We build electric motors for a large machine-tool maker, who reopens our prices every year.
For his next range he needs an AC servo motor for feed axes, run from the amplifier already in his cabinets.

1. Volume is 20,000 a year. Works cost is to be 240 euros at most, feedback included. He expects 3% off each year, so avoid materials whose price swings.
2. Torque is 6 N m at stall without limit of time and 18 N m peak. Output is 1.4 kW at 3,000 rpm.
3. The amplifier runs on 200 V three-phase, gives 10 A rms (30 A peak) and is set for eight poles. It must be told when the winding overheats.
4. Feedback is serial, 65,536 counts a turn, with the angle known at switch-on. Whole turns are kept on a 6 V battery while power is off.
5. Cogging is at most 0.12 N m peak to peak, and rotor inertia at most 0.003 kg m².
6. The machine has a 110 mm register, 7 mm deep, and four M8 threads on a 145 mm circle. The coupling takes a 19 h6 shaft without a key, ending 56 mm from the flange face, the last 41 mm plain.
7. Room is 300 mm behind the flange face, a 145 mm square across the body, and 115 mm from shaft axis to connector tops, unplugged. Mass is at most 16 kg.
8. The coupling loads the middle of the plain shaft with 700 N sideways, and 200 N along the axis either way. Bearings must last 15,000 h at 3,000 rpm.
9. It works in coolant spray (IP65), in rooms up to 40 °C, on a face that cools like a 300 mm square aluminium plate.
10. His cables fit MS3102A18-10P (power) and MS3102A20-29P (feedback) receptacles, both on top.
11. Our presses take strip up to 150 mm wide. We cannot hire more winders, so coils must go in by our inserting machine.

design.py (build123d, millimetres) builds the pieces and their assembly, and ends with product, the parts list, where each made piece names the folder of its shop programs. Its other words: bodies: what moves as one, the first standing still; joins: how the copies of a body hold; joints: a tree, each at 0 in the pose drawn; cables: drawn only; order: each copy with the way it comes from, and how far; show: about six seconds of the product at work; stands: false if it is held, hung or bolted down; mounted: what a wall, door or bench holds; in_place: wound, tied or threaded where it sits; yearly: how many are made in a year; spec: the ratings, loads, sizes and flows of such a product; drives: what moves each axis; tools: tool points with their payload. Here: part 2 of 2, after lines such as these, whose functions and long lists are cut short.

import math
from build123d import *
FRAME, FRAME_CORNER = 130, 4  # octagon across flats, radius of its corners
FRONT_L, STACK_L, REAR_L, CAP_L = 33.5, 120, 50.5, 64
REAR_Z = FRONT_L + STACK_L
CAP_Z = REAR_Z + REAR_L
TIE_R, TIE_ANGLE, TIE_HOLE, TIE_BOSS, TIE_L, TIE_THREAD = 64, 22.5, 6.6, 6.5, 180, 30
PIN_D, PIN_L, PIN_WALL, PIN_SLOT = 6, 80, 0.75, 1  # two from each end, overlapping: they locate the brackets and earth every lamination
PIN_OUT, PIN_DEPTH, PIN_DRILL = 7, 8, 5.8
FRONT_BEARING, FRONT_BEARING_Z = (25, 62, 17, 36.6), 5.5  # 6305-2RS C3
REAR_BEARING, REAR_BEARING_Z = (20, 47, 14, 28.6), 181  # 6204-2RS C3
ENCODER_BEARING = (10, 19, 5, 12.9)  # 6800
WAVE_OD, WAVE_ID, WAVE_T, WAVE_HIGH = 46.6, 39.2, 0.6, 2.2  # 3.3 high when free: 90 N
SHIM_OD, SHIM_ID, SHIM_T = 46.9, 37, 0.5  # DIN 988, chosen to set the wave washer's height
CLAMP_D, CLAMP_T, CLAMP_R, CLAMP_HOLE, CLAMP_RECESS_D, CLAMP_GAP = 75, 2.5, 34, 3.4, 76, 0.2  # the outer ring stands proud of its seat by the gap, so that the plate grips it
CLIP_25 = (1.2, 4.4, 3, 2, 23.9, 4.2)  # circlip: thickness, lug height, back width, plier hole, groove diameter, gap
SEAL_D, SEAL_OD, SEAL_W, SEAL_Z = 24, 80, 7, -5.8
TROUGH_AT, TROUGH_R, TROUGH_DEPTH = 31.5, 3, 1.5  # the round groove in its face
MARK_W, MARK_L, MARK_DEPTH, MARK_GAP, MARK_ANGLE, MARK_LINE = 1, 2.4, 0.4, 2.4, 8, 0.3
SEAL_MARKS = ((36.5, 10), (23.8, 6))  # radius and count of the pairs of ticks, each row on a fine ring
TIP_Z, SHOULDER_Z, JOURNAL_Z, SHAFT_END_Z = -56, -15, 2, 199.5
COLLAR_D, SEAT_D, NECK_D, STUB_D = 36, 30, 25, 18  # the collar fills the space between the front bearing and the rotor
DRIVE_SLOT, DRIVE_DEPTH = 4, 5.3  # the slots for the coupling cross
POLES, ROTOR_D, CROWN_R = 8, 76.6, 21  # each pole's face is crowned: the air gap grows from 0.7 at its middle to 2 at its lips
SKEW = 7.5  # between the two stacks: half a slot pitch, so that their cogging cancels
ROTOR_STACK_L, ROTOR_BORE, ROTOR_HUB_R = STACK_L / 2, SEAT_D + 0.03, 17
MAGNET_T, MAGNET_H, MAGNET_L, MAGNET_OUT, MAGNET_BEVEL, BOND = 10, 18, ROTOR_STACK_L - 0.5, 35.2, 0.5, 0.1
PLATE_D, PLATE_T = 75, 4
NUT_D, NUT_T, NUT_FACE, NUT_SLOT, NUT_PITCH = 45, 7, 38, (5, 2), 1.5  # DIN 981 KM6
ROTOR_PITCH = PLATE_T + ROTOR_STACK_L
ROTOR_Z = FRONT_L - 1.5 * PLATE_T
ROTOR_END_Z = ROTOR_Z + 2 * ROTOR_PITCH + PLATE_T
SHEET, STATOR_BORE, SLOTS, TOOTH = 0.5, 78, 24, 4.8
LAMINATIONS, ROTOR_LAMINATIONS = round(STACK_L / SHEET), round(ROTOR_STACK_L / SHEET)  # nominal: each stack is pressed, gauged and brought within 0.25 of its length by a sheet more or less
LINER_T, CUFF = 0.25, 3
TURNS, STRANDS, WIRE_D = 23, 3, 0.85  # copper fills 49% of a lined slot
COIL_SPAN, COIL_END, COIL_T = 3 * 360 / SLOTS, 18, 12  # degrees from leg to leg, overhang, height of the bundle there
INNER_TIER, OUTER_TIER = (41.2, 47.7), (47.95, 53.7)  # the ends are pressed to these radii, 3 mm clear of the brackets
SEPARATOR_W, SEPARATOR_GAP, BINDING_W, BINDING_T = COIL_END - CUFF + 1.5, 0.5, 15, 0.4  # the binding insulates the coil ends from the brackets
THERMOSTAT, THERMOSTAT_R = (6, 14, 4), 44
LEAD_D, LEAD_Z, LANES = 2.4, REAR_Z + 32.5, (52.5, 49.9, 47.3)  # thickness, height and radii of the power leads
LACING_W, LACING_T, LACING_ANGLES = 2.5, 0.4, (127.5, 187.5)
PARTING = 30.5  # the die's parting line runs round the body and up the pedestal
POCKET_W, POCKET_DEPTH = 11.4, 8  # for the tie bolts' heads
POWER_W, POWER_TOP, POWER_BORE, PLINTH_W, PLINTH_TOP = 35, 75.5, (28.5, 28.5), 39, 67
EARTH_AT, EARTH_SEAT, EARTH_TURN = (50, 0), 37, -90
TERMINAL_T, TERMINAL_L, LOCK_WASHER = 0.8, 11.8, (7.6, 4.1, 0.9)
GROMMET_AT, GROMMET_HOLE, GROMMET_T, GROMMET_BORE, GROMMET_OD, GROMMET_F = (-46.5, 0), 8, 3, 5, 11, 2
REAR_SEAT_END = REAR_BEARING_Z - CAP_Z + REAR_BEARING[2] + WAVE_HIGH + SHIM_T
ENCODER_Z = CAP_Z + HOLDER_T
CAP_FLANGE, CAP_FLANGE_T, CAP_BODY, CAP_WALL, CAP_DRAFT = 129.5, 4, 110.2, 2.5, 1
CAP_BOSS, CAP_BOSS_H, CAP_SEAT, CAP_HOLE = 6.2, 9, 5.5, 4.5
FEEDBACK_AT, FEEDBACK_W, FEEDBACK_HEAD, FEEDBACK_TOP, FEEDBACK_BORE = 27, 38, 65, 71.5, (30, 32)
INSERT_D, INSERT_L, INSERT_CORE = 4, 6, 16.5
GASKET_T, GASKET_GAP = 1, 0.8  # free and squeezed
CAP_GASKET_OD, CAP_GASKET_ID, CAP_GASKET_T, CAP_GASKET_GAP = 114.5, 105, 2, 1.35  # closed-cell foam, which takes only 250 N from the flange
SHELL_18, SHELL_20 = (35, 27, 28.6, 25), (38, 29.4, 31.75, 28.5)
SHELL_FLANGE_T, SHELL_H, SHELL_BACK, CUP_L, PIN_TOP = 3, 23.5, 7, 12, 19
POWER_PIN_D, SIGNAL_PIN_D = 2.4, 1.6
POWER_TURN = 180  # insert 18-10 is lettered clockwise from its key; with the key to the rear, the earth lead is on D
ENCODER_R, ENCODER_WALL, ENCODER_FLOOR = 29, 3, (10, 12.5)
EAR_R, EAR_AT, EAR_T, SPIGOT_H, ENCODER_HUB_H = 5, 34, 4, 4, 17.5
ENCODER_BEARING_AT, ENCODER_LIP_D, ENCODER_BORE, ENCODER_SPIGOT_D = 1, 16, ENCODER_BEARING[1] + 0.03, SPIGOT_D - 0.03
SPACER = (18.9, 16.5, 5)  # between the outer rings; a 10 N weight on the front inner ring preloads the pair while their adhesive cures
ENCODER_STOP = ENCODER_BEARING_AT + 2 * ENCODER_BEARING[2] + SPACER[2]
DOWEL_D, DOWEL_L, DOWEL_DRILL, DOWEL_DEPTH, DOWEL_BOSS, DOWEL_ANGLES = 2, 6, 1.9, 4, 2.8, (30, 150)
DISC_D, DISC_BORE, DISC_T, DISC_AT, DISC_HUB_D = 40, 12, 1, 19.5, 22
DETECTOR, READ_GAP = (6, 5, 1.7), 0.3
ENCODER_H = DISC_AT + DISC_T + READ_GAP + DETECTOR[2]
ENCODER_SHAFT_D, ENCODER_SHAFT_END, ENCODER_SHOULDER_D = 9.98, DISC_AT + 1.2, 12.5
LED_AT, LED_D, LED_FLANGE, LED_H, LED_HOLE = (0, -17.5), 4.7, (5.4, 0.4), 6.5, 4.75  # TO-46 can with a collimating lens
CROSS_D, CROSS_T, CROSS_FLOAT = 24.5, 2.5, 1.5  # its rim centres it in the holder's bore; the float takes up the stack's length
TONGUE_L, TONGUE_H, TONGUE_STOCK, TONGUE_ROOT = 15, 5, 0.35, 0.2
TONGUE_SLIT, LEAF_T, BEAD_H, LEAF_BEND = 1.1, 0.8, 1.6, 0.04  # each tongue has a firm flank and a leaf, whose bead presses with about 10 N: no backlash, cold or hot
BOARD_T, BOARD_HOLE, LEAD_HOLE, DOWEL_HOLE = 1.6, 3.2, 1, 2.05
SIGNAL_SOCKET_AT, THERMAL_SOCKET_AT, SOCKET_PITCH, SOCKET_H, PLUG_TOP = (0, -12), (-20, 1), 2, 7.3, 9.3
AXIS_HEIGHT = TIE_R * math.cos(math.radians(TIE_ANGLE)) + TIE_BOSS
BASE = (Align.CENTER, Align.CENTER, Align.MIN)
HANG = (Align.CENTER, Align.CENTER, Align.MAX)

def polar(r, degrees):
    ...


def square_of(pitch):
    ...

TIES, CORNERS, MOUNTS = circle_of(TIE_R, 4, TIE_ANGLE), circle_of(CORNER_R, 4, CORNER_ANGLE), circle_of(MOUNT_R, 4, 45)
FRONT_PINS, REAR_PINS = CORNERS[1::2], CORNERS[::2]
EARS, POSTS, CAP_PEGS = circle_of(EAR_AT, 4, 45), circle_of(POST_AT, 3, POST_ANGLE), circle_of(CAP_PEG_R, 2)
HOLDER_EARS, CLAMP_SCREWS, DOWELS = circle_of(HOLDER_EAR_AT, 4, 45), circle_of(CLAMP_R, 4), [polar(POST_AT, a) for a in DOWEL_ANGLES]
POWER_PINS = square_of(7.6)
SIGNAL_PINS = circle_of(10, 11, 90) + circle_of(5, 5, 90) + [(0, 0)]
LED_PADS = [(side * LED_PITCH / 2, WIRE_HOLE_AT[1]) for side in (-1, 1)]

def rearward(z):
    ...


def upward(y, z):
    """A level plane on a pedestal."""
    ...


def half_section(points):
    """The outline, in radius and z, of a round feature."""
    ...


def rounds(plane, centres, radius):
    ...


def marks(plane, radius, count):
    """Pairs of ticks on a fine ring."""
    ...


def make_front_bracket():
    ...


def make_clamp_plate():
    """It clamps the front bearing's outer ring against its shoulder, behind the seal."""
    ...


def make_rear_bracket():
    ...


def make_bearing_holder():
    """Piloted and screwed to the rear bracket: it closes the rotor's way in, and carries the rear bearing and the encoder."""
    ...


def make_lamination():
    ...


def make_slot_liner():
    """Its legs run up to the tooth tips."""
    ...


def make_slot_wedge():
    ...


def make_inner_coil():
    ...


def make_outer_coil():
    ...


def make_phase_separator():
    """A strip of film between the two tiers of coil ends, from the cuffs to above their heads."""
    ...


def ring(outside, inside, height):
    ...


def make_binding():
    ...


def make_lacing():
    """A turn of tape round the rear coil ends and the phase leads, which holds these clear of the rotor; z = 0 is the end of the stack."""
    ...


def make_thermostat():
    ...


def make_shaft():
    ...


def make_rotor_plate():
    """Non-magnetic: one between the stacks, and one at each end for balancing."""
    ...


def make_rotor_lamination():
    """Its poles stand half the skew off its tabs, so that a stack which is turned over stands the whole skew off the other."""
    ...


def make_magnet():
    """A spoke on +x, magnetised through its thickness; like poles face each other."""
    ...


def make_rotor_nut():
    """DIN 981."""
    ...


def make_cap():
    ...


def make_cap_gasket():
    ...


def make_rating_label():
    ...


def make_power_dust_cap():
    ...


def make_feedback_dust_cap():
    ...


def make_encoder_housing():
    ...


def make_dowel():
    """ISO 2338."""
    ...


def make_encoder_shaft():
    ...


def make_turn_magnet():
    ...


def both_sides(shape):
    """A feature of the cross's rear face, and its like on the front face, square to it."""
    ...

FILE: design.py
def cross_blank():
    """As moulded, with stock on the tongues' flanks."""
    face = rearward(CROSS_T / 2)
    with BuildPart() as tongue:
        with BuildSketch(face):
            Rectangle(DRIVE_SLOT + 2 * TONGUE_STOCK, TONGUE_L)
        extrude(amount=TONGUE_H, taper=CAP_DRAFT)
        chamfer(tongue.edges().group_by(Axis.Z)[-1], 0.65)
        with BuildSketch(face):
            with Locations((DRIVE_SLOT / 2 - 0.1 - LEAF_T, 0)):
                Rectangle(TONGUE_SLIT, TONGUE_L + 1, align=(Align.MAX, Align.CENTER))
        extrude(amount=TONGUE_H, taper=-0.6, mode=Mode.SUBTRACT)
    with BuildPart() as blank:
        Cylinder(CROSS_D / 2, CROSS_T)
        add(both_sides(tongue.part))
    return blank.part


def make_coupling_cross():
    """An Oldham disc: one sprung tongue slides in the motor's shaft, the other, square to it, in the encoder's. The beads are drawn free."""
    a, root, tip = DRIVE_SLOT / 2, CROSS_T / 2 + TONGUE_ROOT, CROSS_T / 2 + TONGUE_H
    firm = [(-a - 1, root), (-a, root), (-a, tip), (-a - 1, tip)]
    sprung = [(a - 0.1, root), (a + 1, root), (a + 1, tip), (a + LEAF_BEND, tip), (a + LEAF_BEND, tip - BEAD_H), (a - 0.1, tip - BEAD_H)]
    with BuildPart() as milled:
        for flank in (firm, sprung):
            extrude(half_section(flank), amount=TONGUE_L, both=True)
    with BuildPart() as cross:
        add(cross_blank())
        add(both_sides(milled.part), mode=Mode.SUBTRACT)
    return cross.part


def make_code_disc():
    return ring(DISC_D, DISC_BORE, DISC_T)


def make_encoder_board():
    with BuildPart() as board:
        Cylinder(ENCODER_R, BOARD_T, align=BASE)
        with Locations(*POSTS):
            Hole(BOARD_HOLE / 2)
        with Locations(*DOWELS):
            Hole(DOWEL_HOLE / 2)
        with Locations(*LED_PADS):
            Hole(LEAD_HOLE / 2)
    return board.part


def make_detector():
    with BuildPart() as package:
        Box(*DETECTOR, align=HANG)
    return package.part


def make_led():
    r, (flange, t) = LED_D / 2, LED_FLANGE
    with BuildPart() as led:
        revolve(half_section([(0, 0), (flange / 2, 0), (flange / 2, t), (r, t), (r, LED_H - 1.5), (r - 0.35, LED_H - 1.5), (r - 0.35, LED_H, 1.4), (0, LED_H)]), Axis.Z)
        Box(3, 0.5, 4, align=HANG)
    return led.part


def board_socket(ways):
    """Molex CLIK-Mate 2.0, top entry; the slot in its wall keys the plug."""
    length = (ways - 1) * SOCKET_PITCH
    with BuildPart() as socket:
        Box(length + 6, 6.8, SOCKET_H, align=BASE)
        with Locations((0, 0, 2)):
            Box(length + 3, 3.6, SOCKET_H, align=BASE, mode=Mode.SUBTRACT)
            with Locations((0, 2, 0)):
                Box(1.6, 2, SOCKET_H, align=BASE, mode=Mode.SUBTRACT)
    return socket.part


def board_plug(ways):
    length = (ways - 1) * SOCKET_PITCH
    with BuildPart() as plug:
        with Locations((0, 0, 2)):
            Box(length + 3, 3.6, SOCKET_H - 2, align=BASE)
            with Locations((0, 2, 0)):
                Box(1.4, 1, SOCKET_H - 2, align=BASE)
        with Locations((0, 0, SOCKET_H)):
            Box(length + 3.8, 4.5, PLUG_TOP - SOCKET_H, align=BASE)
    return plug.part


def make_signal_socket():
    return board_socket(8)


def make_signal_plug():
    return board_plug(8)


def make_thermal_socket():
    return board_socket(2)


def make_thermal_plug():
    return board_plug(2)


# ---------------------------------------------------------------- bought parts

def receptacle(shell, pins, pin_d):
    """Shell and insert; z = 0 is the underside of the flange."""
    width, pitch, thread, back = shell
    r, t = thread / 2, SHELL_FLANGE_T
    section = [(0, -SHELL_BACK), (back / 2, -SHELL_BACK), (back / 2, t), (r + 0.6, t), (r + 0.6, t + 1.5), (r - 0.9, t + 2), (r - 0.9, t + 3.5), (r, t + 4.4), (r, SHELL_H - 0.8), (r - 0.8, SHELL_H),
               (r - 2, SHELL_H), (r - 2, 8), (0, 8)]
    with BuildPart() as body:
        with BuildSketch():
            RectangleRounded(width, width, 3.5)
            with Locations(*square_of(pitch)):
                Circle(1.6, mode=Mode.SUBTRACT)
        extrude(amount=t)
        revolve(half_section(section), Axis.Z)
        with Locations((0, r - 2, 8)):
            Box(2, 2, SHELL_H - 10, align=BASE)  # polarising key
        with Locations(*pins):
            Hole(pin_d / 2)
    return body.part


def make_power_receptacle():
    return receptacle(SHELL_18, POWER_PINS, POWER_PIN_D)


def make_feedback_receptacle():
    return receptacle(SHELL_20, SIGNAL_PINS, SIGNAL_PIN_D)


def contact(d):
    """A pin with its solder cup."""
    with BuildPart() as pin:
        revolve(half_section([(0, -CUP_L), (0.75 * d, -CUP_L), (0.75 * d, -SHELL_BACK), (d / 2, -SHELL_BACK), (d / 2, PIN_TOP - d / 2), (d / 5, PIN_TOP), (0, PIN_TOP)]), Axis.Z)
    return pin.part


def make_power_pin():
    return contact(POWER_PIN_D)


def make_signal_pin():
    return contact(SIGNAL_PIN_D)


def flange_gasket(shell):
    width, pitch, thread, back = shell
    with BuildPart() as gasket:
        with BuildSketch():
            RectangleRounded(width - 0.8, width - 0.8, 3.5)
            Circle(thread / 2, mode=Mode.SUBTRACT)
            with Locations(*square_of(pitch)):
                Circle(1.7, mode=Mode.SUBTRACT)
        extrude(amount=GASKET_T)
    return gasket.part


def make_power_gasket():
    return flange_gasket(SHELL_18)


def make_feedback_gasket():
    return flange_gasket(SHELL_20)


def make_oil_seal():
    """Rubber over a steel case, with a dust lip in front and a sprung lip behind."""
    r, out = SEAL_D / 2, SEAL_OD / 2
    section = [(18.5, 0), (out - 0.4, 0), (out, 0.5), (out, SEAL_W - 0.7), (out - 0.6, SEAL_W), (out - 2.5, SEAL_W), (out - 2.5, 3.2), (19.4, 3.2), (19, 4), (14.4, 4), (14.4, 6.5), (13.4, 6.7), (r, 5.2), (13.2, 3),
               (13.2, 1.2), (r, 0), (r, -0.6), (13.4, -0.6), (13.8, 0), (15.2, 0.2), (15.4, 2.6), (18, 2.6)]
    with BuildPart() as seal:
        revolve(half_section(section), Axis.Z)
        with Locations((0, 0, TROUGH_DEPTH - TROUGH_R)):
            Torus(TROUGH_AT, TROUGH_R, mode=Mode.SUBTRACT)
        for radius, count in SEAL_MARKS:
            extrude(marks(Plane.XY, radius, count), amount=MARK_DEPTH, mode=Mode.SUBTRACT)
    return seal.part


def ball_track(bearing, play):
    bore, outside, width, shoulder = bearing
    with BuildPart() as track:
        with Locations((0, 0, width / 2)):
            Torus((bore + outside) / 4, (outside - bore) / 8 + play)
    return track.part


def inner_ring(bearing):
    bore, outside, width, shoulder = bearing
    with BuildPart() as inner:
        add(ring(shoulder, bore, width))
        chamfer(inner.edges().filter_by(GeomType.CIRCLE).group_by(SortBy.RADIUS)[0], width / 15)
        add(ball_track(bearing, 0.02), mode=Mode.SUBTRACT)
    return inner.part


def outer_ring(bearing):
    """With the balls and both seals."""
    bore, outside, width, shoulder = bearing
    with BuildPart() as outer:
        add(ring(outside, shoulder + 0.4, width))
        chamfer(outer.edges().filter_by(GeomType.CIRCLE).group_by(SortBy.RADIUS)[-1], width / 25)
        with Locations((0, 0, 0), (0, 0, width)):
            Cylinder((outside - shoulder + bore) / 2, 0.6, mode=Mode.SUBTRACT)
        add(ball_track(bearing, 0))
    return outer.part


def shaft_circlip(clip):
    """DIN 471."""
    t, lug, back, hole, groove, gap = clip
    inner, across = groove / 2, gap / 2 + 2
    with BuildPart() as circlip:
        with BuildSketch() as flat:
            with Locations((0, 0.2 * back)):
                Circle(inner + 0.8 * back)
            with Locations((-across, -0.6 * inner), (across, -0.6 * inner)):
                Rectangle(4, inner + lug, align=(Align.CENTER, Align.MAX))
            Circle(inner + lug, mode=Mode.INTERSECT)
            Circle(inner, mode=Mode.SUBTRACT)
            Rectangle(gap, inner + 2 * lug, align=(Align.CENTER, Align.MAX), mode=Mode.SUBTRACT)
            fillet(flat.vertices(), 0.15 * back)
            down = math.sqrt((inner + lug - hole) ** 2 - across**2)
            with Locations((-across, -down), (across, -down)):
                Circle(hole / 2, mode=Mode.SUBTRACT)
        extrude(amount=t)
    return circlip.part


def wave_edge(radius):
    wave = (WAVE_HIGH - WAVE_T) / 2
    return Edge.make_spline([(*polar(radius, a), wave + wave * math.cos(math.radians(3 * a))) for a in range(0, 360, 10)], periodic=True)


def make_wave_washer():
    with BuildPart() as washer:
        extrude(Face.make_surface_from_curves(wave_edge(WAVE_ID / 2), wave_edge(WAVE_OD / 2)), amount=WAVE_T, dir=(0, 0, 1))
    return washer.part


def make_shim():
    return ring(SHIM_OD, SHIM_ID, SHIM_T)


def make_grommet():
    r, lip, neck = GROMMET_BORE / 2, GROMMET_OD / 2, GROMMET_HOLE / 2
    section = [(r, GROMMET_F, 0.4), (lip, GROMMET_F, 0.8), (lip, 0), (neck, 0), (neck, -GROMMET_T), (neck + 0.7, -GROMMET_T), (neck - 0.5, -GROMMET_T - GROMMET_F), (r, -GROMMET_T - GROMMET_F, 0.4)]
    with BuildPart() as grommet:
        revolve(half_section(section), Axis.Z)
    return grommet.part


def make_earth_terminal():
    """A bare crimp ring, M4; the wire leaves along +x."""
    with BuildPart() as terminal:
        with BuildSketch():
            Circle(4.25)
            Rectangle(7.6, 3.4, align=(Align.MIN, Align.CENTER))
            Circle(2.15, mode=Mode.SUBTRACT)
        extrude(amount=TERMINAL_T)
        extrude(rounds(Plane.YZ.offset(7), [(0, 2)], 2), amount=TERMINAL_L - 7)
    return terminal.part


def socket_screw(d, length):
    """ISO 4762."""
    head, key = {3: (5.5, 2.5), 4: (7, 3), 6: (10, 5)}[d]
    with BuildPart() as screw:
        revolve(half_section([(0, -length), (0.38 * d, -length), (d / 2, 0.12 * d - length), (d / 2, 0), (head / 2, 0), (head / 2, 0.9 * d), (0.45 * head, d), (0, d)]), Axis.Z)
        with BuildSketch(rearward(d)):
            RegularPolygon(key / 2, 6, major_radius=False)
        extrude(amount=-0.55 * d, mode=Mode.SUBTRACT)
    return screw.part


def make_spring_pin():
    """ISO 13337, as it sits in its hole."""
    with BuildPart() as spring_pin:
        add(ring(PIN_D, PIN_D - 2 * PIN_WALL, PIN_L))
        chamfer(spring_pin.edges().filter_by(GeomType.CIRCLE).group_by(SortBy.RADIUS)[-1], 0.4)
        Box(PIN_D, PIN_SLOT, PIN_L, align=(Align.MIN, Align.CENTER, Align.MIN), mode=Mode.SUBTRACT)
    return spring_pin.part


def make_lock_washer():
    """DIN 127 B, pressed flat."""
    with BuildPart() as washer:
        add(ring(*LOCK_WASHER))
        Box(LOCK_WASHER[0], 0.4, LOCK_WASHER[2], align=(Align.MAX, Align.CENTER, Align.MIN), mode=Mode.SUBTRACT)
    return washer.part


def make_insert():
    with BuildPart() as insert:
        Cylinder(INSERT_D / 2, INSERT_L, align=HANG)
        Hole(1.5)
    return insert.part


# ---------------------------------------------------------------- assembly

MOTOR = Location(Plane((0, 0, AXIS_HEIGHT), x_dir=(0, 1, 0), z_dir=(1, 0, 0)))  # the shaft points to -x


def at(z, xy=(0, 0), turn=0):
    return MOTOR * Pos(*xy, z) * Rot(Z=turn)


FLIP = Rot(Y=180)
POWER = MOTOR * Location(upward(POWER_TOP + GASKET_GAP, REAR_Z + PARTING))
FEEDBACK = MOTOR * Location(upward(FEEDBACK_TOP + GASKET_GAP, CAP_Z + FEEDBACK_AT))
MIDDLE_Z, COIL_TOP_Z = FRONT_L + STACK_L / 2, REAR_Z + COIL_END
BOARD_Z, LED_Z = ENCODER_Z + ENCODER_H + BOARD_T, ENCODER_Z + ENCODER_FLOOR[0] - LED_FLANGE[1]
SLOT_ANGLES = [360 * k / SLOTS for k in range(SLOTS)]
COIL_ANGLES = [a + COIL_SPAN / 2 for a in SLOT_ANGLES[::2]]
MAGNET_ANGLES = [SKEW / 2 + 360 * (k + 0.5) / POLES for k in range(POLES)]
ROTOR_STACKS = [at(ROTOR_Z + PLATE_T), at(ROTOR_END_Z - PLATE_T) * FLIP]  # the rear one is turned over
SEPARATOR_Z = (FRONT_L - CUFF - SEPARATOR_W, REAR_Z + CUFF)
BINDING_Z = (FRONT_L - COIL_END, COIL_TOP_Z - BINDING_W)
THERMOSTAT_AT = at(COIL_TOP_Z, polar(THERMOSTAT_R, COIL_ANGLES[6]), COIL_ANGLES[6])
EARTH = at(REAR_Z + EARTH_SEAT, EARTH_AT, EARTH_TURN + 180) * FLIP
SIGNAL_SOCKET, THERMAL_SOCKET = at(BOARD_Z, SIGNAL_SOCKET_AT), at(BOARD_Z, THERMAL_SOCKET_AT, 90)

if __name__ == "__main__":
    lamination, liner, wedge, inner_coil, outer_coil = make_lamination(), make_slot_liner(), make_slot_wedge(), make_inner_coil(), make_outer_coil()
    separator, binding, lacing, dowel = make_phase_separator(), make_binding(), make_lacing(), make_dowel()
    plate, rotor_lamination, magnet = make_rotor_plate(), make_rotor_lamination(), make_magnet()
    spring_pin, insert, power_pin, signal_pin = make_spring_pin(), make_insert(), make_power_pin(), make_signal_pin()
    tie_bolt, m4x12, m3x10, m3x6 = socket_screw(6, TIE_L), socket_screw(4, 12), socket_screw(3, 10), socket_screw(3, 6)
    small_inner, small_outer = inner_ring(ENCODER_BEARING), outer_ring(ENCODER_BEARING)
    small_places = [at(ENCODER_Z + z) for z in (ENCODER_BEARING_AT, ENCODER_STOP - ENCODER_BEARING[2])]
    assembly = Compound(children=[
        at(0) * make_front_bracket(),  # Front bracket-1
        *[at(FRONT_L + k * SHEET) * lamination for k in range(LAMINATIONS)],  # Lamination
        at(REAR_Z) * make_rear_bracket(),  # Rear bracket-1
        *[at(z, xy) * spring_pin for z, centres in ((FRONT_L - PIN_OUT, FRONT_PINS), (REAR_Z + PIN_OUT - PIN_L, REAR_PINS)) for xy in centres],  # Spring pin
        *[at(CAP_Z - POCKET_DEPTH, xy) * tie_bolt for xy in TIES],  # Tie bolt
        *[at(FRONT_L - CUFF, turn=a) * liner for a in SLOT_ANGLES],  # Slot liner
        *[at(FRONT_L - CUFF, turn=a) * wedge for a in SLOT_ANGLES],  # Slot wedge
        *[at(MIDDLE_Z, turn=a) * inner_coil for a in COIL_ANGLES[::2]],  # Inner coil
        *[at(MIDDLE_Z, turn=a) * outer_coil for a in COIL_ANGLES[1::2]],  # Outer coil
        *[at(z, turn=COIL_ANGLES[0]) * separator for z in SEPARATOR_Z],  # Phase separator
        *[at(z) * binding for z in BINDING_Z],  # Binding
        *[at(REAR_Z, turn=a) * lacing for a in LACING_ANGLES],  # Lacing
        THERMOSTAT_AT * make_thermostat(),  # Thermostat-1
        at(0) * make_shaft(),  # Shaft-1
        *[at(ROTOR_Z + k * ROTOR_PITCH) * plate for k in range(3)],  # Rotor plate
        *[stack * Pos(Z=k * SHEET) * rotor_lamination for stack in ROTOR_STACKS for k in range(ROTOR_LAMINATIONS)],  # Rotor lamination
        *[stack * Pos(Z=ROTOR_STACK_L / 2) * Rot(Z=a) * magnet for stack in ROTOR_STACKS for a in MAGNET_ANGLES],  # Magnet
        at(ROTOR_END_Z) * make_rotor_nut(),  # Rotor nut-1
        at(FRONT_BEARING_Z) * inner_ring(FRONT_BEARING),  # Front bearing inner-1
        at(FRONT_BEARING_Z) * outer_ring(FRONT_BEARING),  # Front bearing outer-1
        at(FRONT_BEARING_Z - CLIP_25[0]) * shaft_circlip(CLIP_25),  # Bearing circlip-1
        at(FRONT_BEARING_Z - CLAMP_T) * make_clamp_plate(),  # Clamp plate-1
        *[at(FRONT_BEARING_Z - CLAMP_T, xy) * FLIP * m3x10 for xy in CLAMP_SCREWS],  # Clamp screw
        at(SEAL_Z) * make_oil_seal(),  # Oil seal-1
        at(CAP_Z) * make_bearing_holder(),  # Bearing holder-1
        *[at(ENCODER_Z, xy) * m4x12 for xy in HOLDER_EARS],  # Holder screw
        at(REAR_BEARING_Z) * inner_ring(REAR_BEARING),  # Rear bearing inner-1
        at(REAR_BEARING_Z) * outer_ring(REAR_BEARING),  # Rear bearing outer-1
        at(REAR_BEARING_Z + REAR_BEARING[2]) * make_wave_washer(),  # Wave washer-1
        at(CAP_Z + REAR_SEAT_END - SHIM_T) * make_shim(),  # Shim-1
        EARTH * make_earth_terminal(),  # Earth terminal-1
        EARTH * Pos(Z=TERMINAL_T) * make_lock_washer(),  # Lock washer-1
        EARTH * Pos(Z=TERMINAL_T + LOCK_WASHER[2]) * socket_screw(4, 8),  # Earth screw-1
        at(CAP_Z, GROMMET_AT) * make_grommet(),  # Grommet-1
        POWER * Pos(Z=-(GASKET_T + GASKET_GAP) / 2) * make_power_gasket(),  # Power gasket-1
        POWER * Rot(Z=POWER_TURN) * make_power_receptacle(),  # Power receptacle-1
        *[POWER * Pos(*xy) * power_pin for xy in POWER_PINS],  # Power pin
        *[shell * Pos(*xy, SHELL_FLANGE_T) * m3x10 for shell, size in ((POWER, SHELL_18), (FEEDBACK, SHELL_20)) for xy in square_of(size[1])],  # Receptacle screw
        POWER * Pos(Z=SHELL_H) * make_power_dust_cap(),  # Power dust cap-1
        at(SHAFT_END_Z + (CROSS_T + CROSS_FLOAT) / 2) * make_coupling_cross(),  # Coupling cross-1
        at(ENCODER_Z) * make_encoder_housing(),  # Encoder housing-1
        *[at(ENCODER_Z + EAR_T, xy) * m4x12 for xy in EARS],  # Encoder screw
        *[place * small_inner for place in small_places],  # Encoder bearing inner
        *[place * small_outer for place in small_places],  # Encoder bearing outer
        at(ENCODER_Z + ENCODER_BEARING_AT + ENCODER_BEARING[2]) * ring(*SPACER),  # Encoder spacer-1
        at(ENCODER_Z) * make_encoder_shaft(),  # Encoder shaft-1
        at(ENCODER_Z + DISC_AT) * make_code_disc(),  # Code disc-1
        at(ENCODER_Z + ENCODER_SHAFT_END) * make_turn_magnet(),  # Turn magnet-1
        at(LED_Z, LED_AT) * make_led(),  # LED-1
        *[at(ENCODER_Z + ENCODER_H - DOWEL_DEPTH, xy) * dowel for xy in DOWELS],  # Board dowel
        at(ENCODER_Z + ENCODER_H) * make_encoder_board(),  # Encoder board-1
        at(ENCODER_Z + ENCODER_H, LED_AT) * make_detector(),  # Detector-1
        *[at(BOARD_Z, xy) * m3x6 for xy in POSTS],  # Board screw
        SIGNAL_SOCKET * make_signal_socket(),  # Signal socket-1
        SIGNAL_SOCKET * make_signal_plug(),  # Signal plug-1
        THERMAL_SOCKET * make_thermal_socket(),  # Thermal socket-1
        THERMAL_SOCKET * make_thermal_plug(),  # Thermal plug-1
        at(CAP_Z + CAP_GASKET_GAP - CAP_GASKET_T) * make_cap_gasket(),  # Cap gasket-1
        at(CAP_Z) * make_cap(),  # Cap-1
        *[at(CAP_Z + CAP_SEAT, xy) * m4x12 for xy in CORNERS],  # Cap screw
        at(CAP_Z + CAP_L - 0.3) * make_rating_label(),  # Rating label-1
        *[FEEDBACK * Pos(*xy, -GASKET_GAP) * insert for xy in square_of(SHELL_20[1])],  # Insert
        FEEDBACK * Pos(Z=-(GASKET_T + GASKET_GAP) / 2) * make_feedback_gasket(),  # Feedback gasket-1
        FEEDBACK * make_feedback_receptacle(),  # Feedback receptacle-1
        *[FEEDBACK * Pos(*xy) * signal_pin for xy in SIGNAL_PINS],  # Signal pin
        FEEDBACK * Pos(Z=SHELL_H) * make_feedback_dust_cap(),  # Feedback dust cap-1
    ])


# ---------------------------------------------------------------- wiring

REAR, FRONT, UP, DOWN = (0, 0, 1), (0, 0, -1), (0, 1, 0), (0, -1, 0)
FIRST_COIL = 7  # where the phases start


def lead(d, finish, *stations):
    """A wire through (point, direction) stations that are given about the shaft's axis."""
    return {"d": d, "finish": finish, "through": [["stator", [z, x, AXIS_HEIGHT + y], [w, u, v]] for (x, y, z), (u, v, w) in stations]}


def coil_end(k, side):
    """Where coil k starts (side -1) or ends (side 1), on top of its rear overhang."""
    return (*polar(sum((INNER_TIER, OUTER_TIER)[k % 2]) / 2, COIL_ANGLES[k % 12] + 13 * side), COIL_TOP_Z)


def link(first, second, side=-1):
    """A sleeved link from the end of one coil to the start of another, or to its end at the star point."""
    start, end = COIL_ANGLES[first % 12] + 13, COIL_ANGLES[first % 12] + 30 * (second - first) + 13 * side
    angles = [start + 9, end - 9] if end - start > 40 else [(start + end) / 2]
    radii = [math.hypot(*coil_end(k, 1)[:2]) for k in (first, second)] if len(angles) == 2 else [OUTER_TIER[0]]
    level = first % 3 if side < 0 else 3
    over = [((*polar(r, a), COIL_TOP_Z + 6.5 + 1.6 * level), (*polar(1, a + 90), 0)) for r, a in zip(radii, angles)]
    return lead(1.6, "#d9b25f plastic", (coil_end(first, 1), REAR), *over, (coil_end(second, side), FRONT))


def power_cup(k):
    return POWER_PINS[k][0], POWER_TOP + GASKET_GAP - CUP_L, REAR_Z + PARTING - POWER_PINS[k][1]


def round_hub(radius, degrees, way=1):
    """A station in the free layer between the links and the rear bracket's ribs."""
    return (*polar(radius, degrees), LEAD_Z), (*polar(way, degrees + 90), 0)


def phase_lead(k, cup, radius, finish):
    """Laced to the coil ends; the free end lets the receptacle lift 25 mm for soldering."""
    first, last = 112, COIL_ANGLES[k] - 27
    return lead(LEAD_D, finish, (power_cup(cup), DOWN), *[round_hub(radius, first + (last - first) * n / 4) for n in range(5)], (coil_end(k, -1), FRONT))


def earth_lead():
    """With a loop, so that it is the last lead to pull tight."""
    (u, v), z = polar(1, EARTH_TURN), REAR_Z + EARTH_SEAT - 2
    return lead(LEAD_D, "#7fb23a plastic", (power_cup(3), DOWN), *[round_hub(radius, a, -1) for radius, a in ((LANES[0], 68), (46, 35), (43.5, 0), (43.5, -35))], ((42, -36.5, LEAD_Z), (1, 0, 0)), ((49.5, -29, LEAD_Z + 1), UP),
                ((EARTH_AT[0] + TERMINAL_L * u, EARTH_AT[1] + TERMINAL_L * v, z), (-u, -v, 0)))


def signal_wire(way, pin, finish):
    """Long enough for the cap to come back 60 mm while the plug is in."""
    x, y, top = SIGNAL_SOCKET_AT[0] + (way - 3.5) * SOCKET_PITCH, SIGNAL_SOCKET_AT[1], BOARD_Z + PLUG_TOP
    across, z = SIGNAL_PINS[pin][0], CAP_Z + FEEDBACK_AT - SIGNAL_PINS[pin][1]
    return lead(1.1, finish, ((x, y, top), REAR), ((x, y + 14, top + 19), UP), ((x, 24, top + 19), UP), ((x, 36, top + 7), FRONT), ((across, 49, z), UP), ((across, FEEDBACK_TOP + GASKET_GAP - CUP_L, z), UP))


def thermostat_wire(side):
    angle, (gx, gy), (px, py) = COIL_ANGLES[6], GROMMET_AT, THERMAL_SOCKET_AT
    (x, y), (u, v) = polar(THERMOSTAT_R - 0.9 * side, angle), polar(1, angle - 90)
    top = BOARD_Z + PLUG_TOP
    return lead(1.2, "white plastic", ((x + u * THERMOSTAT[1] / 2, y + v * THERMOSTAT[1] / 2, COIL_TOP_Z + 2), (*polar(1, angle - 130), 0.3)), ((gx + 3, gy + side, LEAD_Z), REAR), ((gx, gy + side, CAP_Z - 8), REAR), ((gx, gy + side, top), REAR),
                (((gx + px) / 2, (gy + py) / 2 + side, top + (px - gx) / 2), (1, 0, 0)), ((px, py + side, top), FRONT))


def led_wire(x, y, finish):
    tip = LED_Z - 4
    return lead(0.8, finish, ((x, LED_AT[1], tip), FRONT), ((x, (LED_AT[1] + y) / 2, tip - (LED_AT[1] - y) / 2), DOWN), ((x, y, tip), REAR), ((x, y, ENCODER_Z + ENCODER_H), REAR))


def names(piece, count, first=1):
    return [f"{piece}-{k}" for k in range(first, first + count)]

def put(copies, way=None, travel=None):
    """One step of the order; way is given about the shaft's axis."""
    step = {"put": [copies] if isinstance(copies, str) else copies}
    return {**step, "from": [way[2], way[0], way[1]], "travel": travel} if way else step


def made(folder, material, finish, **more):
    return {"folder": folder, "material": material, "finish": finish, **more}


def bought(name, material, finish, grams, **more):
    return {"bought": name, "material": material, "finish": finish, "grams": grams, **more}


BLACK, RED, ORANGE_RED = "#26252b paint", "#f5414f plastic", "#f5392b plastic"
WINDING = f"enamelled copper wire {WIRE_D} mm, class F, motor stator coil of {TURNS} turns x {STRANDS}, 200 V 10 A"
POWER_SHELL, FEEDBACK_SHELL = "box receptacle MS3102A18-10P, 4 pins, 500 V 23 A", "box receptacle MS3102A20-29P, 17 pins, 13 A"
STACK, COILS = names("Lamination", LAMINATIONS), [f"{('Inner', 'Outer')[k % 2]} coil-{k // 2 + 1}" for k in range(12)]
PLATES, CORE, MAGNETS = names("Rotor plate", 3), names("Rotor lamination", 2 * ROTOR_LAMINATIONS), names("Magnet", 2 * POLES)
HALVES = [(CORE[k * ROTOR_LAMINATIONS:][:ROTOR_LAMINATIONS], MAGNETS[k * POLES:][:POLES]) for k in range(2)]

product = {
    "name": "AC servo motor, 130 mm frame, 6 N m",
    "yearly": 20000,
    "pieces": {
        "Front bracket": made("front_bracket", "aluminium A380", "aluminium", inside=BLACK),  # painted black but for the bright flange face and pilot
        "Rear bracket": made("rear_bracket", "aluminium A380", BLACK),
        "Lamination": made("lamination", "electrical steel M400-50A", BLACK),  # only the finished stack's outside is painted
        "Slot liner": made("slot_liner", "PET", "white plastic"),  # this and the next two are class F laminates of polyester film and fleece
        "Slot wedge": made("slot_wedge", "PET", "#d8cfae plastic"),
        "Phase separator": made("phase_separator", "PET", "white plastic"),
        "Shaft": made("shaft", "steel C45", "bright steel"),
        "Rotor plate": made("rotor_plate", "stainless steel 304", "stainless steel"),
        "Rotor lamination": made("rotor_lamination", "electrical steel M400-50A", "steel"),
        "Clamp plate": made("clamp_plate", "steel DC01", "zinc steel"),
        "Bearing holder": made("bearing_holder", "aluminium A380", "aluminium"),
        "Cap": made("cap", "PBT-GF30", RED),
        "Cap gasket": made("cap_gasket", "foam", "black foam"),  # closed-cell nitrile, self-adhesive on the cap's side
        "Rating label": made("rating_label", "PET", "#d8d8d8 plastic"),
        "Power dust cap": made("power_dust_cap", "LDPE", ORANGE_RED, flexible=True),
        "Feedback dust cap": made("feedback_dust_cap", "LDPE", ORANGE_RED, flexible=True),
        "Encoder housing": made("encoder_housing", "aluminium A380", "aluminium"),
        "Encoder shaft": made("encoder_shaft", "stainless steel 303", "stainless steel"),
        "Coupling cross": made("coupling_cross", "PPS-GF40", "#6b5a45 plastic"),  # a grade with PTFE
        "Encoder board": made("encoder_board", "FR4", "green"),
        "Inner coil": bought(WINDING, "copper", "copper", 124),  # the maker buys the wire and winds both kinds of coil
        "Outer coil": bought(WINDING + ", long", "copper", "copper", 128),
        "Binding": bought(f"glass and polyester insulating tape {BINDING_W} mm, class F", "glass fibre", "#e8e0c8 plastic", 3),
        "Lacing": bought(f"polyester lacing tape {LACING_W} mm, class F", "polyester", "#e8e0c8 plastic", 0.1),
        "Thermostat": bought("winding thermostat, bimetal, opens at 140 C, 24 V 1 A, in a double insulating sleeve", "steel", "white plastic", 2),
        "Magnet": bought(f"ferrite block magnet Y33H-2, 0.42 T, {MAGNET_L} x {MAGNET_H} x {MAGNET_T}, ground, motor rotor", "ferrite", "#3a3a3d paint", 52),
        "Front bearing inner": {"bought": "BEARING 6305", "grams": 64},
        "Front bearing outer": {"bought": "BEARING 6305", "grams": 166},
        "Rear bearing inner": {"bought": "BEARING 6204", "grams": 32},
        "Rear bearing outer": {"bought": "BEARING 6204", "grams": 74},
        "Encoder bearing inner": {"bought": "BEARING 6800"},
        "Encoder bearing outer": {"bought": "BEARING 6800"},
        "Encoder spacer": bought("ground spacer ring 16.5 x 19 x 5", "steel", "bright steel", 2.6),
        "Oil seal": bought(f"rotary shaft seal {SEAL_D} x {SEAL_OD} x {SEAL_W}, type AS, nbr", "rubber", "#55535c rubber", 48),
        "Wave washer": bought("wave spring washer for bearing 6204, 46.6 x 39.2 x 0.6, free height 3.3, 90 N", "spring steel", "bright steel", 2.3, flexible=True),
        "Shim": bought("shim ring DIN 988 37 x 47 x 0.5", "steel", "bright steel", 2.6),
        "Rotor nut": bought("slotted lock nut DIN 981 KM6, M30 x 1.5", "steel", "bright steel", 43,
                            threads=[{"male": False, "d": SEAT_D, "pitch": NUT_PITCH, "from": [0, 0, 0], "to": [0, 0, NUT_T]}]),
        "Bearing circlip": bought("shaft circlip DIN 471 25 x 1.2, groove 23.9 x 1.3", "spring steel", "blackened spring steel", 1.8),
        "Tie bolt": bought(f"extra-long socket cap screw M6 x {TIE_L}, class 10.9", "steel", "blackened steel", 43,
                           threads=[{"male": True, "d": 6, "pitch": 1, "from": [0, 0, -TIE_L], "to": [0, 0, TIE_THREAD - TIE_L]}]),
        "Spring pin": bought(f"slotted spring pin ISO 13337 {PIN_D} x {PIN_L}, light duty, zinc plated", "spring steel", "zinc steel", 7.3),
        "Earth screw": {"bought": "ISO4762 M4x8", "finish": "zinc steel"},
        "Lock washer": bought("spring lock washer M4, DIN 127 B, 4.1 x 7.6 x 0.9", "spring steel", "zinc steel", 0.2),
        "Earth terminal": bought("crimp ring terminal M4, bare, 1.5-2.5 mm2", "copper, tinned", "tin", 0.8),
        "Grommet": bought("push-in rubber grommet for an 8 mm hole, 8 x 5, 3 mm panel", "rubber", "black rubber", 0.4, flexible=True),
        "Power receptacle": bought(POWER_SHELL, "aluminium", "#1c1b1a paint", 24),  # both shells are plated black, which conducts; this one is earthed by its screws
        "Power pin": bought(POWER_SHELL, "brass", "gold", 1.3),
        "Power gasket": bought("flange gasket for shell size 18, nbr 1 mm", "rubber", "black rubber", 0.6),
        "Feedback receptacle": bought(FEEDBACK_SHELL, "aluminium", "#1c1b1a paint", 29),
        "Signal pin": bought(FEEDBACK_SHELL, "brass", "gold", 0.6),
        "Feedback gasket": bought("flange gasket for shell size 20, nbr 1 mm", "rubber", "black rubber", 0.7),
        "Receptacle screw": {"bought": "ISO4762 M3x10", "finish": "blackened steel"},
        "Insert": {"bought": f"INSERT M3x{INSERT_L}"},
        "Cap screw": {"bought": "ISO4762 M4x12", "finish": "zinc steel"},
        "Clamp screw": {"bought": "ISO4762 M3x10", "finish": "zinc steel"},
        "Holder screw": {"bought": "ISO4762 M4x12", "finish": "zinc steel"},
        "Encoder screw": {"bought": "ISO4762 M4x12", "finish": "zinc steel"},
        "Board screw": {"bought": "ISO4762 M3x6", "finish": "zinc steel"},
        "Board dowel": {"bought": f"ISO2338 {DOWEL_D}x{DOWEL_L}"},
        # The encoder reaches about 100 C at rated load in a room at 40 C, so all its parts bear 105 C or more.
        "Code disc": bought("chrome-on-glass code disc 40 x 12 x 1, three nonius tracks of 1024, 1023 and 992 lines", "glass", "clear", 2.9),
        "Turn magnet": bought("samarium-cobalt disc magnet 6 x 2.5, magnetised across its diameter", "samarium cobalt", "bright steel", 0.6),
        "LED": bought("infrared point-source LED 850 nm, TO-46 with collimating lens, 1.5 degrees, 50 mA, 125 C", "steel", "clear", 0.4),
        "Detector": bought("phased-array photodiode chip for nonius encoders, reticle on the chip, three sine and cosine pairs, 3.3 V, 125 C", "epoxy", "black plastic", 0.1),
        "Signal socket": bought("Molex CLIK-Mate board socket 502443-0870, 3 A, 105 C", "PA6", "#efe9d8 plastic", 0.9),
        "Signal plug": bought("Molex CLIK-Mate plug 502439-0800, 3 A, 105 C", "PA6", "white plastic", 0.5),
        "Thermal socket": bought("Molex CLIK-Mate board socket 502443-0270, 3 A, 105 C", "PA6", "#efe9d8 plastic", 0.4),
        "Thermal plug": bought("Molex CLIK-Mate plug 502439-0200, 3 A, 105 C", "PA6", "white plastic", 0.2),
    },
    "bodies": {
        "stator": ["Front bracket-1"],
        "rotor": ["Shaft-1", *PLATES, *CORE, *MAGNETS, "Rotor nut-1", "Bearing circlip-1", "Front bearing inner-1", "Rear bearing inner-1",
                  "Coupling cross-1", "Encoder shaft-1", *names("Encoder bearing inner", 2), "Code disc-1", "Turn magnet-1"],  # the cross also slides a little in its slots
    },
    # Torques: rotor nut 30 N m, tie bolts 5, holder, encoder and earth screws 1.5, clamp plate 0.8, cap and board 0.6, receptacles 0.25, which squeezes their gaskets by a fifth.
    "joins": [  # the nut and all screws but the earth screw also go in with thread locker
        *[[a, b, "glue"] for a, b in zip(STACK, STACK[1:])],  # bonding varnish
        *[[name, STACK[0], "glue"] for name in names("Slot liner", SLOTS)],  # impregnating varnish, here and in the next three lines
        *[[f"Slot wedge-{(2 * k + leg) % SLOTS + 1}", name, "glue"] for k, name in enumerate(COILS) for leg in (0, 3)],
        *[[name, f"Slot liner-{2 * k + 1}", "glue"] for k, name in enumerate(COILS)],
        *[[name, "Outer coil-1", "glue"] for name in names("Phase separator", 2)],
        *[[name, "Outer coil-1", "tie"] for name in names("Binding", 2)],
        ["Lacing-1", "Outer coil-2", "tie"], ["Lacing-2", "Outer coil-3", "tie"],
        ["Thermostat-1", COILS[6], "glue"],
        *[[name, ("Front", "Rear")[k // 2] + " bracket-1", "press"] for k, name in enumerate(names("Spring pin", 4))],
        *[[name, STACK[LAMINATIONS // 2], "press"] for name in names("Spring pin", 4)],  # each grips every lamination that it passes
        ["Front bracket-1", STACK[0], "glue"], ["Rear bracket-1", STACK[-1], "glue"],  # flange sealant; the tie bolts do the holding
        *[[a, b, "glue"] for sheets, magnets in HALVES for a, b in zip(sheets, sheets[1:])],  # bonding varnish
        *[[name, sheets[ROTOR_LAMINATIONS // 2], "glue"] for sheets, magnets in HALVES for name in magnets],  # epoxy, along the whole pocket
        *[[name, "Shaft-1", "glue"] for name in (*PLATES, CORE[0], CORE[-1])],  # retaining compound, along the whole seat
        ["Bearing circlip-1", "Shaft-1", "snap"], ["Grommet-1", "Rear bracket-1", "snap"],
        ["Front bearing inner-1", "Shaft-1", "press"], ["Rear bearing inner-1", "Shaft-1", "press"], ["Front bearing outer-1", "Front bracket-1", "press"],
        ["Oil seal-1", "Front bracket-1", "press"],  # its rubber rim is 0.3 larger when free
        *[[name, "Encoder shaft-1", "glue"] for name in (*names("Encoder bearing inner", 2), "Code disc-1", "Turn magnet-1")],
        *[[name, "Encoder housing-1", "glue"] for name in (*names("Encoder bearing outer", 2), "Encoder spacer-1", "LED-1")],
        *[[name, "Encoder housing-1", "press"] for name in names("Board dowel", 2)],  # m6 in H7
        *[[name, "Encoder board-1", "solder"] for name in ("Detector-1", "Signal socket-1", "Thermal socket-1")],
        ["Signal plug-1", "Signal socket-1", "press"], ["Thermal plug-1", "Thermal socket-1", "press"],  # they also latch
        *[[name, "Cap-1", "press"] for name in names("Insert", 4)],  # knurled, and melted in
        ["Rating label-1", "Cap-1", "glue"], ["Cap gasket-1", "Cap-1", "glue"],
        ["Power dust cap-1", "Power receptacle-1", "press"], ["Feedback dust cap-1", "Feedback receptacle-1", "press"],
    ],
    "joints": [{"name": "shaft", "type": "hinge", "on": "stator", "moves": "rotor", "at": [0, 0, AXIS_HEIGHT], "axis": [1, 0, 0]}],
    # 92 turns a phase give 0.63 N m/A with the magnets at their working 100 C, and 0.77 cold: 6 N m at 9.5 A with 125 W of heat, about 18.2 N m at 30 A, and up to 140 V between lines at 3,000 rpm.
    # Cogging is 0.08 N m and the ripple at 6 N m is 0.18 N m, both from peak to peak.
    "drives": [{"joint": "shaft", "by": ["Inner coil-1", "Magnet-1"], "rated": 6, "peak": 18, "speed": 18000, "brake": False}],
    "tools": [{"on": "Shaft-1", "at": [TIP_Z, 0, AXIS_HEIGHT], "payload_kg": 70}],  # no payload but the allowed radial load
    # Rails, all from the servo amplifier in its own cabinet:
    #   motor, three-phase PWM from a 200 V supply, 10 A rms and 30 A peak: U, V, W on contacts A, B, C (power pins 3, 2, 1), 1.5 mm2 leads, four coils in series a phase, star point
    #   earth: contact D (power pin 4), 1.5 mm2 lead, ring terminal on a screw of its own, rear bracket; spring pins to the stack and the front bracket
    #   encoder, 5 V 0.3 A: feedback pins, eight-way plug, board; the data and request pairs and the shield run beside them
    #   battery, 6 V 0.02 mA, by the same way: brought down to 4 V and blocked by a diode, so that it gives current only when the 5 V is off,
    #     and then only to the sleeping controller, its memory and the two latches that count turns
    #   LED, 19 mA from the 5 V; detector and thermostat (0.3 mA, by the two-way plug), from a 3.3 V rail that dies with the 5 V
    # The three tracks give the angle within a turn at standstill, so the amplifier commutates at once, with or without the battery.
    # The amplifier's breaker and current limit guard the phases, and its fuse the 5 V; the thermostat makes it switch off.
    # There is no brake or fan. The stop button drops the amplifier's contactor, which cuts the three phases and shorts them through resistors.
    "cables": [
        phase_lead(FIRST_COIL, 1, LANES[0], "black plastic"), phase_lead(FIRST_COIL + 1, 0, LANES[2], "red plastic"), phase_lead(FIRST_COIL + 2, 2, LANES[1], "white plastic"),
        earth_lead(),
        *[link(k, k + 3) for k in range(FIRST_COIL, FIRST_COIL + 9)],
        *[link(k, k + 1, 1) for k in (FIRST_COIL + 9, FIRST_COIL + 10)],
        *[thermostat_wire(side) for side in (-1, 1)],
        *[led_wire(*pad, colour) for pad, colour in zip(LED_PADS, ("black plastic", "red plastic"))],
        *[signal_wire(way, pin, colour + " plastic") for way, (pin, colour) in enumerate(zip((3, 4, 12, 5, 6, 15, 7, 8), ("red", "black", "blue", "white", "yellow", "orange", "brown", "grey")))],
    ],
    "order": [
        put(STACK[0]),
        *[put(name, REAR, 5) for name in STACK[1:]],
        put(names("Spring pin", 2), FRONT, PIN_L), put(names("Spring pin", 2, 3), REAR, PIN_L),
        put(names("Slot liner", SLOTS), REAR, 130),
        put(names("Slot wedge", SLOTS), REAR, 130),  # the inserter draws wedges and coils in together, and the coil ends are pressed to shape after it
        *[{"put": [name], "in_place": "wound"} for name in COILS[1::2] + COILS[::2]],
        put("Phase separator-1", FRONT, 20), put("Phase separator-2", REAR, 20),
        {"put": names("Binding", 2), "in_place": "wound"},
        put("Thermostat-1", REAR, 10),
        {"put": names("Lacing", 2), "in_place": "tied"},
        {"group": "front end", "steps": [put("Front bracket-1"), put(["Front bearing inner-1", "Front bearing outer-1"], FRONT, 30), put("Clamp plate-1", FRONT, 15), put(names("Clamp screw", 4), FRONT, 25)]},
        put("@front end", FRONT, 30),
        {"group": "rear end", "steps": [put("Rear bracket-1"), put("Grommet-1", REAR, 10), put("Earth terminal-1", FRONT, 40), put("Lock washer-1", FRONT, 40), put("Earth screw-1", FRONT, 50)]},
        put("@rear end", REAR, 35),
        put(names("Tie bolt", 4), REAR, 185),
        # The leads are led up the pedestal, and their slack laid back, in sight through the open rear.
        put("Power gasket-1", UP, 10), put(["Power receptacle-1", *names("Power pin", 4)], UP, 20), put(names("Receptacle screw", 4), UP, 35),
        *[{"group": f"rotor stack {k + 1}", "steps": [put(sheets[0]), *[put(name, way, 5) for name in sheets[1:]], put(magnets, way, 62)]} for k, ((sheets, magnets), way) in enumerate(zip(HALVES, (REAR, FRONT)))],
        # Once cured, the rotor is balanced on its journals to G2.5, 16 g mm a plane, with weighted putty in the end plates' holes, 11 g mm a hole. Only then is it magnetised.
        {"group": "rotor", "steps": [
            put("Shaft-1"), put(PLATES[0], REAR, 175), put("@rotor stack 1", REAR, 170), put(PLATES[1], REAR, 110), put("@rotor stack 2", REAR, 110), put(PLATES[2], REAR, 50), put("Rotor nut-1", REAR, 45),
            put(["Rear bearing inner-1", "Rear bearing outer-1"], REAR, 25)]},
        put("@rotor", REAR, 265),  # guided between centres, while a sleeve backs the front bearing's inner ring
        put("Bearing circlip-1", FRONT, 65), put("Oil seal-1", FRONT, 65),
        {"group": "holder", "steps": [put("Bearing holder-1"), put("Shim-1", FRONT, 25), put("Wave washer-1", FRONT, 25)]},  # grease keeps both in the bore
        put("@holder", REAR, 30), put(names("Holder screw", 4), REAR, 20),
        put("Coupling cross-1", REAR, 20),
        {"group": "encoder", "steps": [
            put("Encoder housing-1"), put("LED-1", FRONT, 25), put(names("Board dowel", 2), REAR, 10),
            put(["Encoder bearing inner-2", "Encoder bearing outer-2"], FRONT, 25), put("Encoder spacer-1", FRONT, 20), put(["Encoder bearing inner-1", "Encoder bearing outer-1"], FRONT, 20),
            put("Encoder shaft-1", REAR, 30), put("Code disc-1", REAR, 10), put("Turn magnet-1", REAR, 10),
            {"group": "board", "steps": [put("Encoder board-1"), put("Detector-1", FRONT, 5), put(["Signal socket-1", "Thermal socket-1"], REAR, 5)]},
            put("@board", REAR, 10), put(names("Board screw", 3), REAR, 15)]},
        put("@encoder", REAR, 15), put(names("Encoder screw", 4), REAR, 40),  # direct current then holds the rotor on a pole, and the encoder stores that angle as its zero
        {"group": "cap", "steps": [put("Cap-1"), put(names("Insert", 4), UP, 10), put("Cap gasket-1", FRONT, 10), put("Feedback gasket-1", UP, 10),
                                   put(["Feedback receptacle-1", *names("Signal pin", len(SIGNAL_PINS))], UP, 20), put(names("Receptacle screw", 4, 5), UP, 35)]},
        put(["Signal plug-1", "Thermal plug-1"], REAR, 10),
        put("@cap", REAR, 40), put(names("Cap screw", 4), REAR, 75),
        put("Rating label-1", REAR, 5), put(["Power dust cap-1", "Feedback dust cap-1"], UP, 20),
    ],
    "show": [{"move": {"shaft": 90}, "seconds": 0.8}, {"move": {"shaft": -90}, "seconds": 1}, {"move": {"shaft": 1080}, "seconds": 2.4, "steady": True}, {"move": {"shaft": 0}, "seconds": 1.8}],
    "stands": False,
    "mounted": ["Front bracket-1"],
    "spec": {
        "size": [CAP_Z + CAP_L - TIP_Z, FRAME, None], "grams": 13600, "mates": [["Front bracket-1", "PCD 145"]],
        "volts": 200, "watts": 1400, "ip": 65,
        "loads": [{"on": "Shaft-1", "newtons": 700, "way": [0, 0, -1], "at": [(TIP_Z + SHOULDER_Z) / 2, 0, AXIS_HEIGHT]}, {"joint": "shaft", "newton_metres": 18}],
    },
}
